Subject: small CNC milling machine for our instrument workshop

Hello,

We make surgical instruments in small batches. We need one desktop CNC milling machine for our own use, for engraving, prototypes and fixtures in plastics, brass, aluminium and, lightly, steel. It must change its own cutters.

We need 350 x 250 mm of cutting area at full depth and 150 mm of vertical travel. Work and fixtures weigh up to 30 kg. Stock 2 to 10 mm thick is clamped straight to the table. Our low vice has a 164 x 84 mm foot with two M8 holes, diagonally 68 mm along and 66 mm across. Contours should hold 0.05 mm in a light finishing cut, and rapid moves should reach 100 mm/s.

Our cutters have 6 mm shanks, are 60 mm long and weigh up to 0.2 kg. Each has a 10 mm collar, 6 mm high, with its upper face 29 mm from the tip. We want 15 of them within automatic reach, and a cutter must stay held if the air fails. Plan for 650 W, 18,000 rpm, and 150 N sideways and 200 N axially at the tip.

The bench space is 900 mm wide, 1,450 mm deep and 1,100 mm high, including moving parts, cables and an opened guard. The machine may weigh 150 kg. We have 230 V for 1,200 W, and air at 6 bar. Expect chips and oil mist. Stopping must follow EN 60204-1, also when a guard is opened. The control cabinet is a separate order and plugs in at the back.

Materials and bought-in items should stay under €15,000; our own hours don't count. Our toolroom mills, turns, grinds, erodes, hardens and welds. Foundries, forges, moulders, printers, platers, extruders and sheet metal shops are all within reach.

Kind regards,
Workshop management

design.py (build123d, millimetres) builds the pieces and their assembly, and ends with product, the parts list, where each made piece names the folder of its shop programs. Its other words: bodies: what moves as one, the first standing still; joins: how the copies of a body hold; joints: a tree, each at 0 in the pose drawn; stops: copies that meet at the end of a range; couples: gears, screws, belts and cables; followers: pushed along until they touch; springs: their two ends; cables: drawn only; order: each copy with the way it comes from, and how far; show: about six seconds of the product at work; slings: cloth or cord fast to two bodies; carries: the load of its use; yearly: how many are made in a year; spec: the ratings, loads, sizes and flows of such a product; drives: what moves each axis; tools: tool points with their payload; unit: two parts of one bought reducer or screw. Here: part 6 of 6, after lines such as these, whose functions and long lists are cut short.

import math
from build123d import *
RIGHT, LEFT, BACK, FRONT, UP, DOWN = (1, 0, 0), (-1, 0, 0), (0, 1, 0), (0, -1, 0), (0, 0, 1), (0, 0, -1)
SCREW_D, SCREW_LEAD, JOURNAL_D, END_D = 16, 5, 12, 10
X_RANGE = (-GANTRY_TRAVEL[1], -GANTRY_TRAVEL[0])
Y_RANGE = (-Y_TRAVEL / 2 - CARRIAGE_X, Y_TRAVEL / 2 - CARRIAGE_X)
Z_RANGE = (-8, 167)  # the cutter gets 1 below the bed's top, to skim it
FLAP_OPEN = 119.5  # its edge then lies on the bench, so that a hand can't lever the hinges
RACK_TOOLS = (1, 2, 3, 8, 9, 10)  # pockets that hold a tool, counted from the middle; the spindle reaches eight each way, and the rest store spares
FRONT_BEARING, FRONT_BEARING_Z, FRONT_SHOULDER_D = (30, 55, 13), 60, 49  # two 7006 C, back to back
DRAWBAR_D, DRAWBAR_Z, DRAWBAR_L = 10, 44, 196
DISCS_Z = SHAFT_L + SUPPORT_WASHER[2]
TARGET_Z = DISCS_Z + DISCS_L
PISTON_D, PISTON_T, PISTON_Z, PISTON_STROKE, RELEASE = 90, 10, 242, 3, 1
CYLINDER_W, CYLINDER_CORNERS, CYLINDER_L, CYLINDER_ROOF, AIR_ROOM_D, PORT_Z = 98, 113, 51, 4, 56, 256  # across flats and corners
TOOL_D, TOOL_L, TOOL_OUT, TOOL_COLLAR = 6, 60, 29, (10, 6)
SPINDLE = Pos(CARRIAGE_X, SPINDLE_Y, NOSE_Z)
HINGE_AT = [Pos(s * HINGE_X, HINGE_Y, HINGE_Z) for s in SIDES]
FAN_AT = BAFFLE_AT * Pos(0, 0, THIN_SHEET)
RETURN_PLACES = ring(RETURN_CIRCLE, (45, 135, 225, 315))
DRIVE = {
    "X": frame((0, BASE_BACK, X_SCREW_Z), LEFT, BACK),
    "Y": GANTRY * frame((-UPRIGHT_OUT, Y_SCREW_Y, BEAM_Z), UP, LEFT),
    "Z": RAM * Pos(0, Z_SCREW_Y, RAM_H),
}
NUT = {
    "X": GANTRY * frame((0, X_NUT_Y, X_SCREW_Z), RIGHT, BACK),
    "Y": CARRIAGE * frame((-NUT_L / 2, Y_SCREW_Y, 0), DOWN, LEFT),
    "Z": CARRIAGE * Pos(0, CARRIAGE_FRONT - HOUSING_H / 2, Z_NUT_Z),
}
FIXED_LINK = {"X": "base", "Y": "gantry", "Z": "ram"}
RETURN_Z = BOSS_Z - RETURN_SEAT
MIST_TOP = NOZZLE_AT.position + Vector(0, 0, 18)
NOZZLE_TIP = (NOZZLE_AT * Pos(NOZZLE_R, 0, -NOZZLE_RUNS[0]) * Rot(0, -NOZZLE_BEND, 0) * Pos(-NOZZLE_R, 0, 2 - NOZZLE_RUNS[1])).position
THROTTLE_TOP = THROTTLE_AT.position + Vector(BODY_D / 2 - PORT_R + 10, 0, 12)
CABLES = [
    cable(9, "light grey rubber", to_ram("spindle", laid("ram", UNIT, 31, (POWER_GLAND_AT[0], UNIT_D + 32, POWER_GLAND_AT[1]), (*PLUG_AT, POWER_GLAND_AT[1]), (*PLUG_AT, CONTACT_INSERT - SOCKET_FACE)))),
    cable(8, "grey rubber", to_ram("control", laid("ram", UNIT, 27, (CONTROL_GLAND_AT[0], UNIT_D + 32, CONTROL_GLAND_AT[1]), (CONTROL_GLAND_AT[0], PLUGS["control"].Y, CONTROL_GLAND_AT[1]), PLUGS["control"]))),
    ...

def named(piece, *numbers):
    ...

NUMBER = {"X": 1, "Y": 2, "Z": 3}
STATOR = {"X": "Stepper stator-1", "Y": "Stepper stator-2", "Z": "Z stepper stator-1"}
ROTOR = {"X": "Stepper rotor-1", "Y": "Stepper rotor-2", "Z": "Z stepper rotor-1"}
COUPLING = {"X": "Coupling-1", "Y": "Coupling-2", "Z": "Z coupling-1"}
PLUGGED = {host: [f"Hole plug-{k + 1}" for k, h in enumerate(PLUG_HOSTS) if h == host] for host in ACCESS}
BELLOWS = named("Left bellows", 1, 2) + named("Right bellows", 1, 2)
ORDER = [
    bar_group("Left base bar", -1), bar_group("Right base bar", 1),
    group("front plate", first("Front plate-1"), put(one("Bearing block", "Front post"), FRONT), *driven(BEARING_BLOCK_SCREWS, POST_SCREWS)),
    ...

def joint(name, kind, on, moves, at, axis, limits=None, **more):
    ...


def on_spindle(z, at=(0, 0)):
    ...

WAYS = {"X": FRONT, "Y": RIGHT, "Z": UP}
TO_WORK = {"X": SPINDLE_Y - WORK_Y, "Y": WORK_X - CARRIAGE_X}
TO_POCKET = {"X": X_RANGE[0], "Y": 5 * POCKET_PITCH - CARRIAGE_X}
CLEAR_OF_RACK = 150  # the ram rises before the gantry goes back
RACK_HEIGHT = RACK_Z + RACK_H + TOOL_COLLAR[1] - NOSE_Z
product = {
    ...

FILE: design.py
    "joins": [
        *[[COUPLING[a], other, "clamp"] for a in "XYZ" for other in (f"{a} ball screw-1", ROTOR[a])],
        *[[f"Dowel-{k + 1}", host, "press"] for k, host in enumerate(["Block carrier-1"] * 2 + ["Block carrier-2"] * 2 + ["Beam-1"] * 4 + ["Saddle-1"] * 2 + ["Spindle body-1"] * 2)],
        *[[pin, "Rear shield-1", "press"] for pin in named("Stop pin", 1, 2, 3, 4)],
        ["Drawbar pin-1", "Drawbar-1", "press"],
        *[[b, host, "glue"] for b in BELLOWS for host in ("Saddle-1", f"{b.split()[0]} upright-1")],
        *[[tool, "Tool rack-1", "rests"] for tool in named("End mill", *range(2, len(RACK_TOOLS) + 2))],
        *[[plug, host, "press"] for host, plugs in PLUGGED.items() for plug in plugs],
        ["Lead seal-1", "Rear plate-1", "press"],
        ["Cable bush 3-1", "Connector box-1", "press"],
        ["Cable bush 5-1", "Unit floor-1", "press"],
        ["Rating plate-1", "Cowl-1", "glue"],
        ["Winding bush-1", "Terminal box-1", "press"],
        ["Z brake disc-1", ROTOR["Z"], "clamp"],
        ["Cable tie-1", STATOR["Z"], "tie"],
        ["Spindle stator-1", "Spindle body-1", "press"],  # shrunk in
        ["Spindle rotor-1", "Spindle shaft-1", "press"],  # shrunk on
        *[[inner, "Spindle shaft-1", "press"] for inner in named("Nose bearing inner", 1, 2)],
        ["Tail bearing inner-1", "Spindle shaft-1", "press"],
        ["Drawbar bush-1", "Spindle shaft-1", "press"],
        ["End mill-1", "Collet-1", "clamp"],
    ],
    "joints": [
        joint("X", "slide", "base", "gantry", NUT["X"], WAYS["X"], X_RANGE, after={"Z": CLEAR_OF_RACK}),  # the controller keeps the ram up only beyond -275, over the rack
        joint("Y", "slide", "gantry", "carriage", NUT["Y"], WAYS["Y"], Y_RANGE),
        joint("Z", "slide", "carriage", "ram", NUT["Z"], WAYS["Z"], Z_RANGE),
        *[joint(f"{a} screw", "hinge", FIXED_LINK[a], f"{a} screw", DRIVE[a], WAYS[a]) for a in "XYZ"],
        joint("spindle", "hinge", "ram", "spindle", SPINDLE * Pos(0, 0, FRONT_BEARING_Z), DOWN),
        joint("release", "slide", "ram", "piston", SPINDLE * Pos(0, 0, PISTON_Z), DOWN, (0, PISTON_STROKE)),
        joint("drawbar", "slide", "spindle", "drawbar", SPINDLE * Pos(0, 0, DRAWBAR_Z), DOWN, (0, RELEASE)),
        joint("fan", "hinge", "ram", "impeller", FAN_AT, UP),
        joint("flap", "hinge", "base", "flap", HINGE_AT[0], RIGHT, (0, FLAP_OPEN), holds_by=["Magnet catch-1", "Catch striker-1"]),
    ],
    "stops": [
        {"joint": "flap", "at": 0, "between": ["Catch striker-1", "Magnet catch-1"]},
        {"joint": "release", "at": 0, "between": ["Release piston-1", "Release cylinder-1"]},
        {"joint": "release", "at": PISTON_STROKE, "between": ["Release piston-1", "Stop pin-1"]},
        {"joint": "drawbar", "at": 0, "between": ["Collet-1", "Spindle shaft-1"]},
    ],
    "couples": [{"follows": f"{a} screw", "drive": a, "ratio": hand * 360 / SCREW_LEAD, "between": [f"{a} ball screw-1", f"Ball nut-{NUMBER[a]}"], "unit": True} for a, hand in zip("XYZ", (-1, -1, 1))],
    "followers": [{"joint": "drawbar", "between": ["Drawbar-1", "Release piston-1"], "toward": -1}],
    "springs": [
        *[{"copy": f"Return spring-{k + 1}", "from": ["ram", on_spindle(RETURN_Z, p)], "to": ["piston", on_spindle(PISTON_Z, p)]} for k, p in enumerate(RETURN_PLACES)],
        {"copy": "Disc spring stack-1", "from": ["spindle", on_spindle(DISCS_Z)], "to": ["drawbar", on_spindle(TARGET_Z)]},
    ],
    "slings": [*[[b, "gantry", "carriage"] for b in BELLOWS], ["X cable chain-1", "base", "gantry"], ["Y cable chain-1", "gantry", "carriage"]],  # bellows fold and chains roll, and none stops an axis
    "drives": [
        *[{"joint": a, "by": [STATOR[a], ROTOR[a]], "rated": 890, "peak": 1000, "speed": 127, "brake": a == "Z"} for a in "XYZ"],  # full thrust at cutting feeds; top speed unloaded
        {"joint": "spindle", "by": ["Spindle stator-1", "Spindle rotor-1"], "rated": 1.4, "peak": 2, "speed": 18000 * 6},  # full torque to 4400 rpm, 650 W above: with the voltage still rising, it pulls out at 0.5 N m at top speed
        {"joint": "release", "by": ["Release cylinder-1", "Release piston-1"], "rated": 3370, "peak": 3810, "speed": 20},  # at 6 bar, with and without springs and seal
        {"joint": "fan", "by": ["Fan-1", "Fan impeller-1"], "rated": 0.005, "peak": 0.01, "speed": 2600 * 6},
    ],
    "tools": [{"on": "End mill-1", "at": on_spindle(-TOOL_OUT), "payload_kg": 0.2}],
    "cables": CABLES,
    "carries": [{"on": ["Bed-1"], "newtons": 300}],
    "order": ORDER,
    "show": [
        {"move": {"Z": 40, "X": TO_WORK["X"] - 25, "Y": TO_WORK["Y"] - 30, "spindle": 720, "fan": 720}, "seconds": 0.8},
        {"move": {"Z": -0.9, "spindle": 1440, "fan": 1440}, "seconds": 0.4},
        {"move": {"Y": TO_WORK["Y"] + 15, "spindle": 2520, "fan": 2520}, "seconds": 0.6, "steady": True},
        {"move": {"X": TO_WORK["X"] + 25, "spindle": 3600, "fan": 3600}, "seconds": 0.6, "steady": True},
        {"move": {"Y": TO_WORK["Y"] - 30, "spindle": 4680, "fan": 4680}, "seconds": 0.6, "steady": True},
        {"move": {"Z": CLEAR_OF_RACK, "Y": 170, "spindle": 5400, "fan": 5760}, "seconds": 1},
        {"move": TO_POCKET, "seconds": 1.3},
        {"move": {"Z": RACK_HEIGHT + RELEASE + 0.1}, "seconds": 0.6},
        {"move": {"release": PISTON_STROKE}, "seconds": 0.3},
    ],
    "spec": {
        "grams": 106000,
        "volts": 230, "watts": 1200,
        "flows": [{"of": "air", "bar": 6, "in": list(MIST_TOP + (0, 3, -2)), "out": list(NOZZLE_TIP), "bore": 2},
                  {"of": "air", "bar": 6, "in": list(THROTTLE_TOP - (0, 0, 2)), "out": on_spindle(PORT_Z), "bore": 2}],
        "loads": [{"on": "End mill-1", "newtons": 150, "way": [1, 0, 0], "at": on_spindle(-TOOL_OUT)}, {"on": "Spindle shaft-1", "newtons": 200, "way": [0, 0, 1], "at": on_spindle(0)},
                  {"in": "Release cylinder-1", "bar": 6}],
    },
}
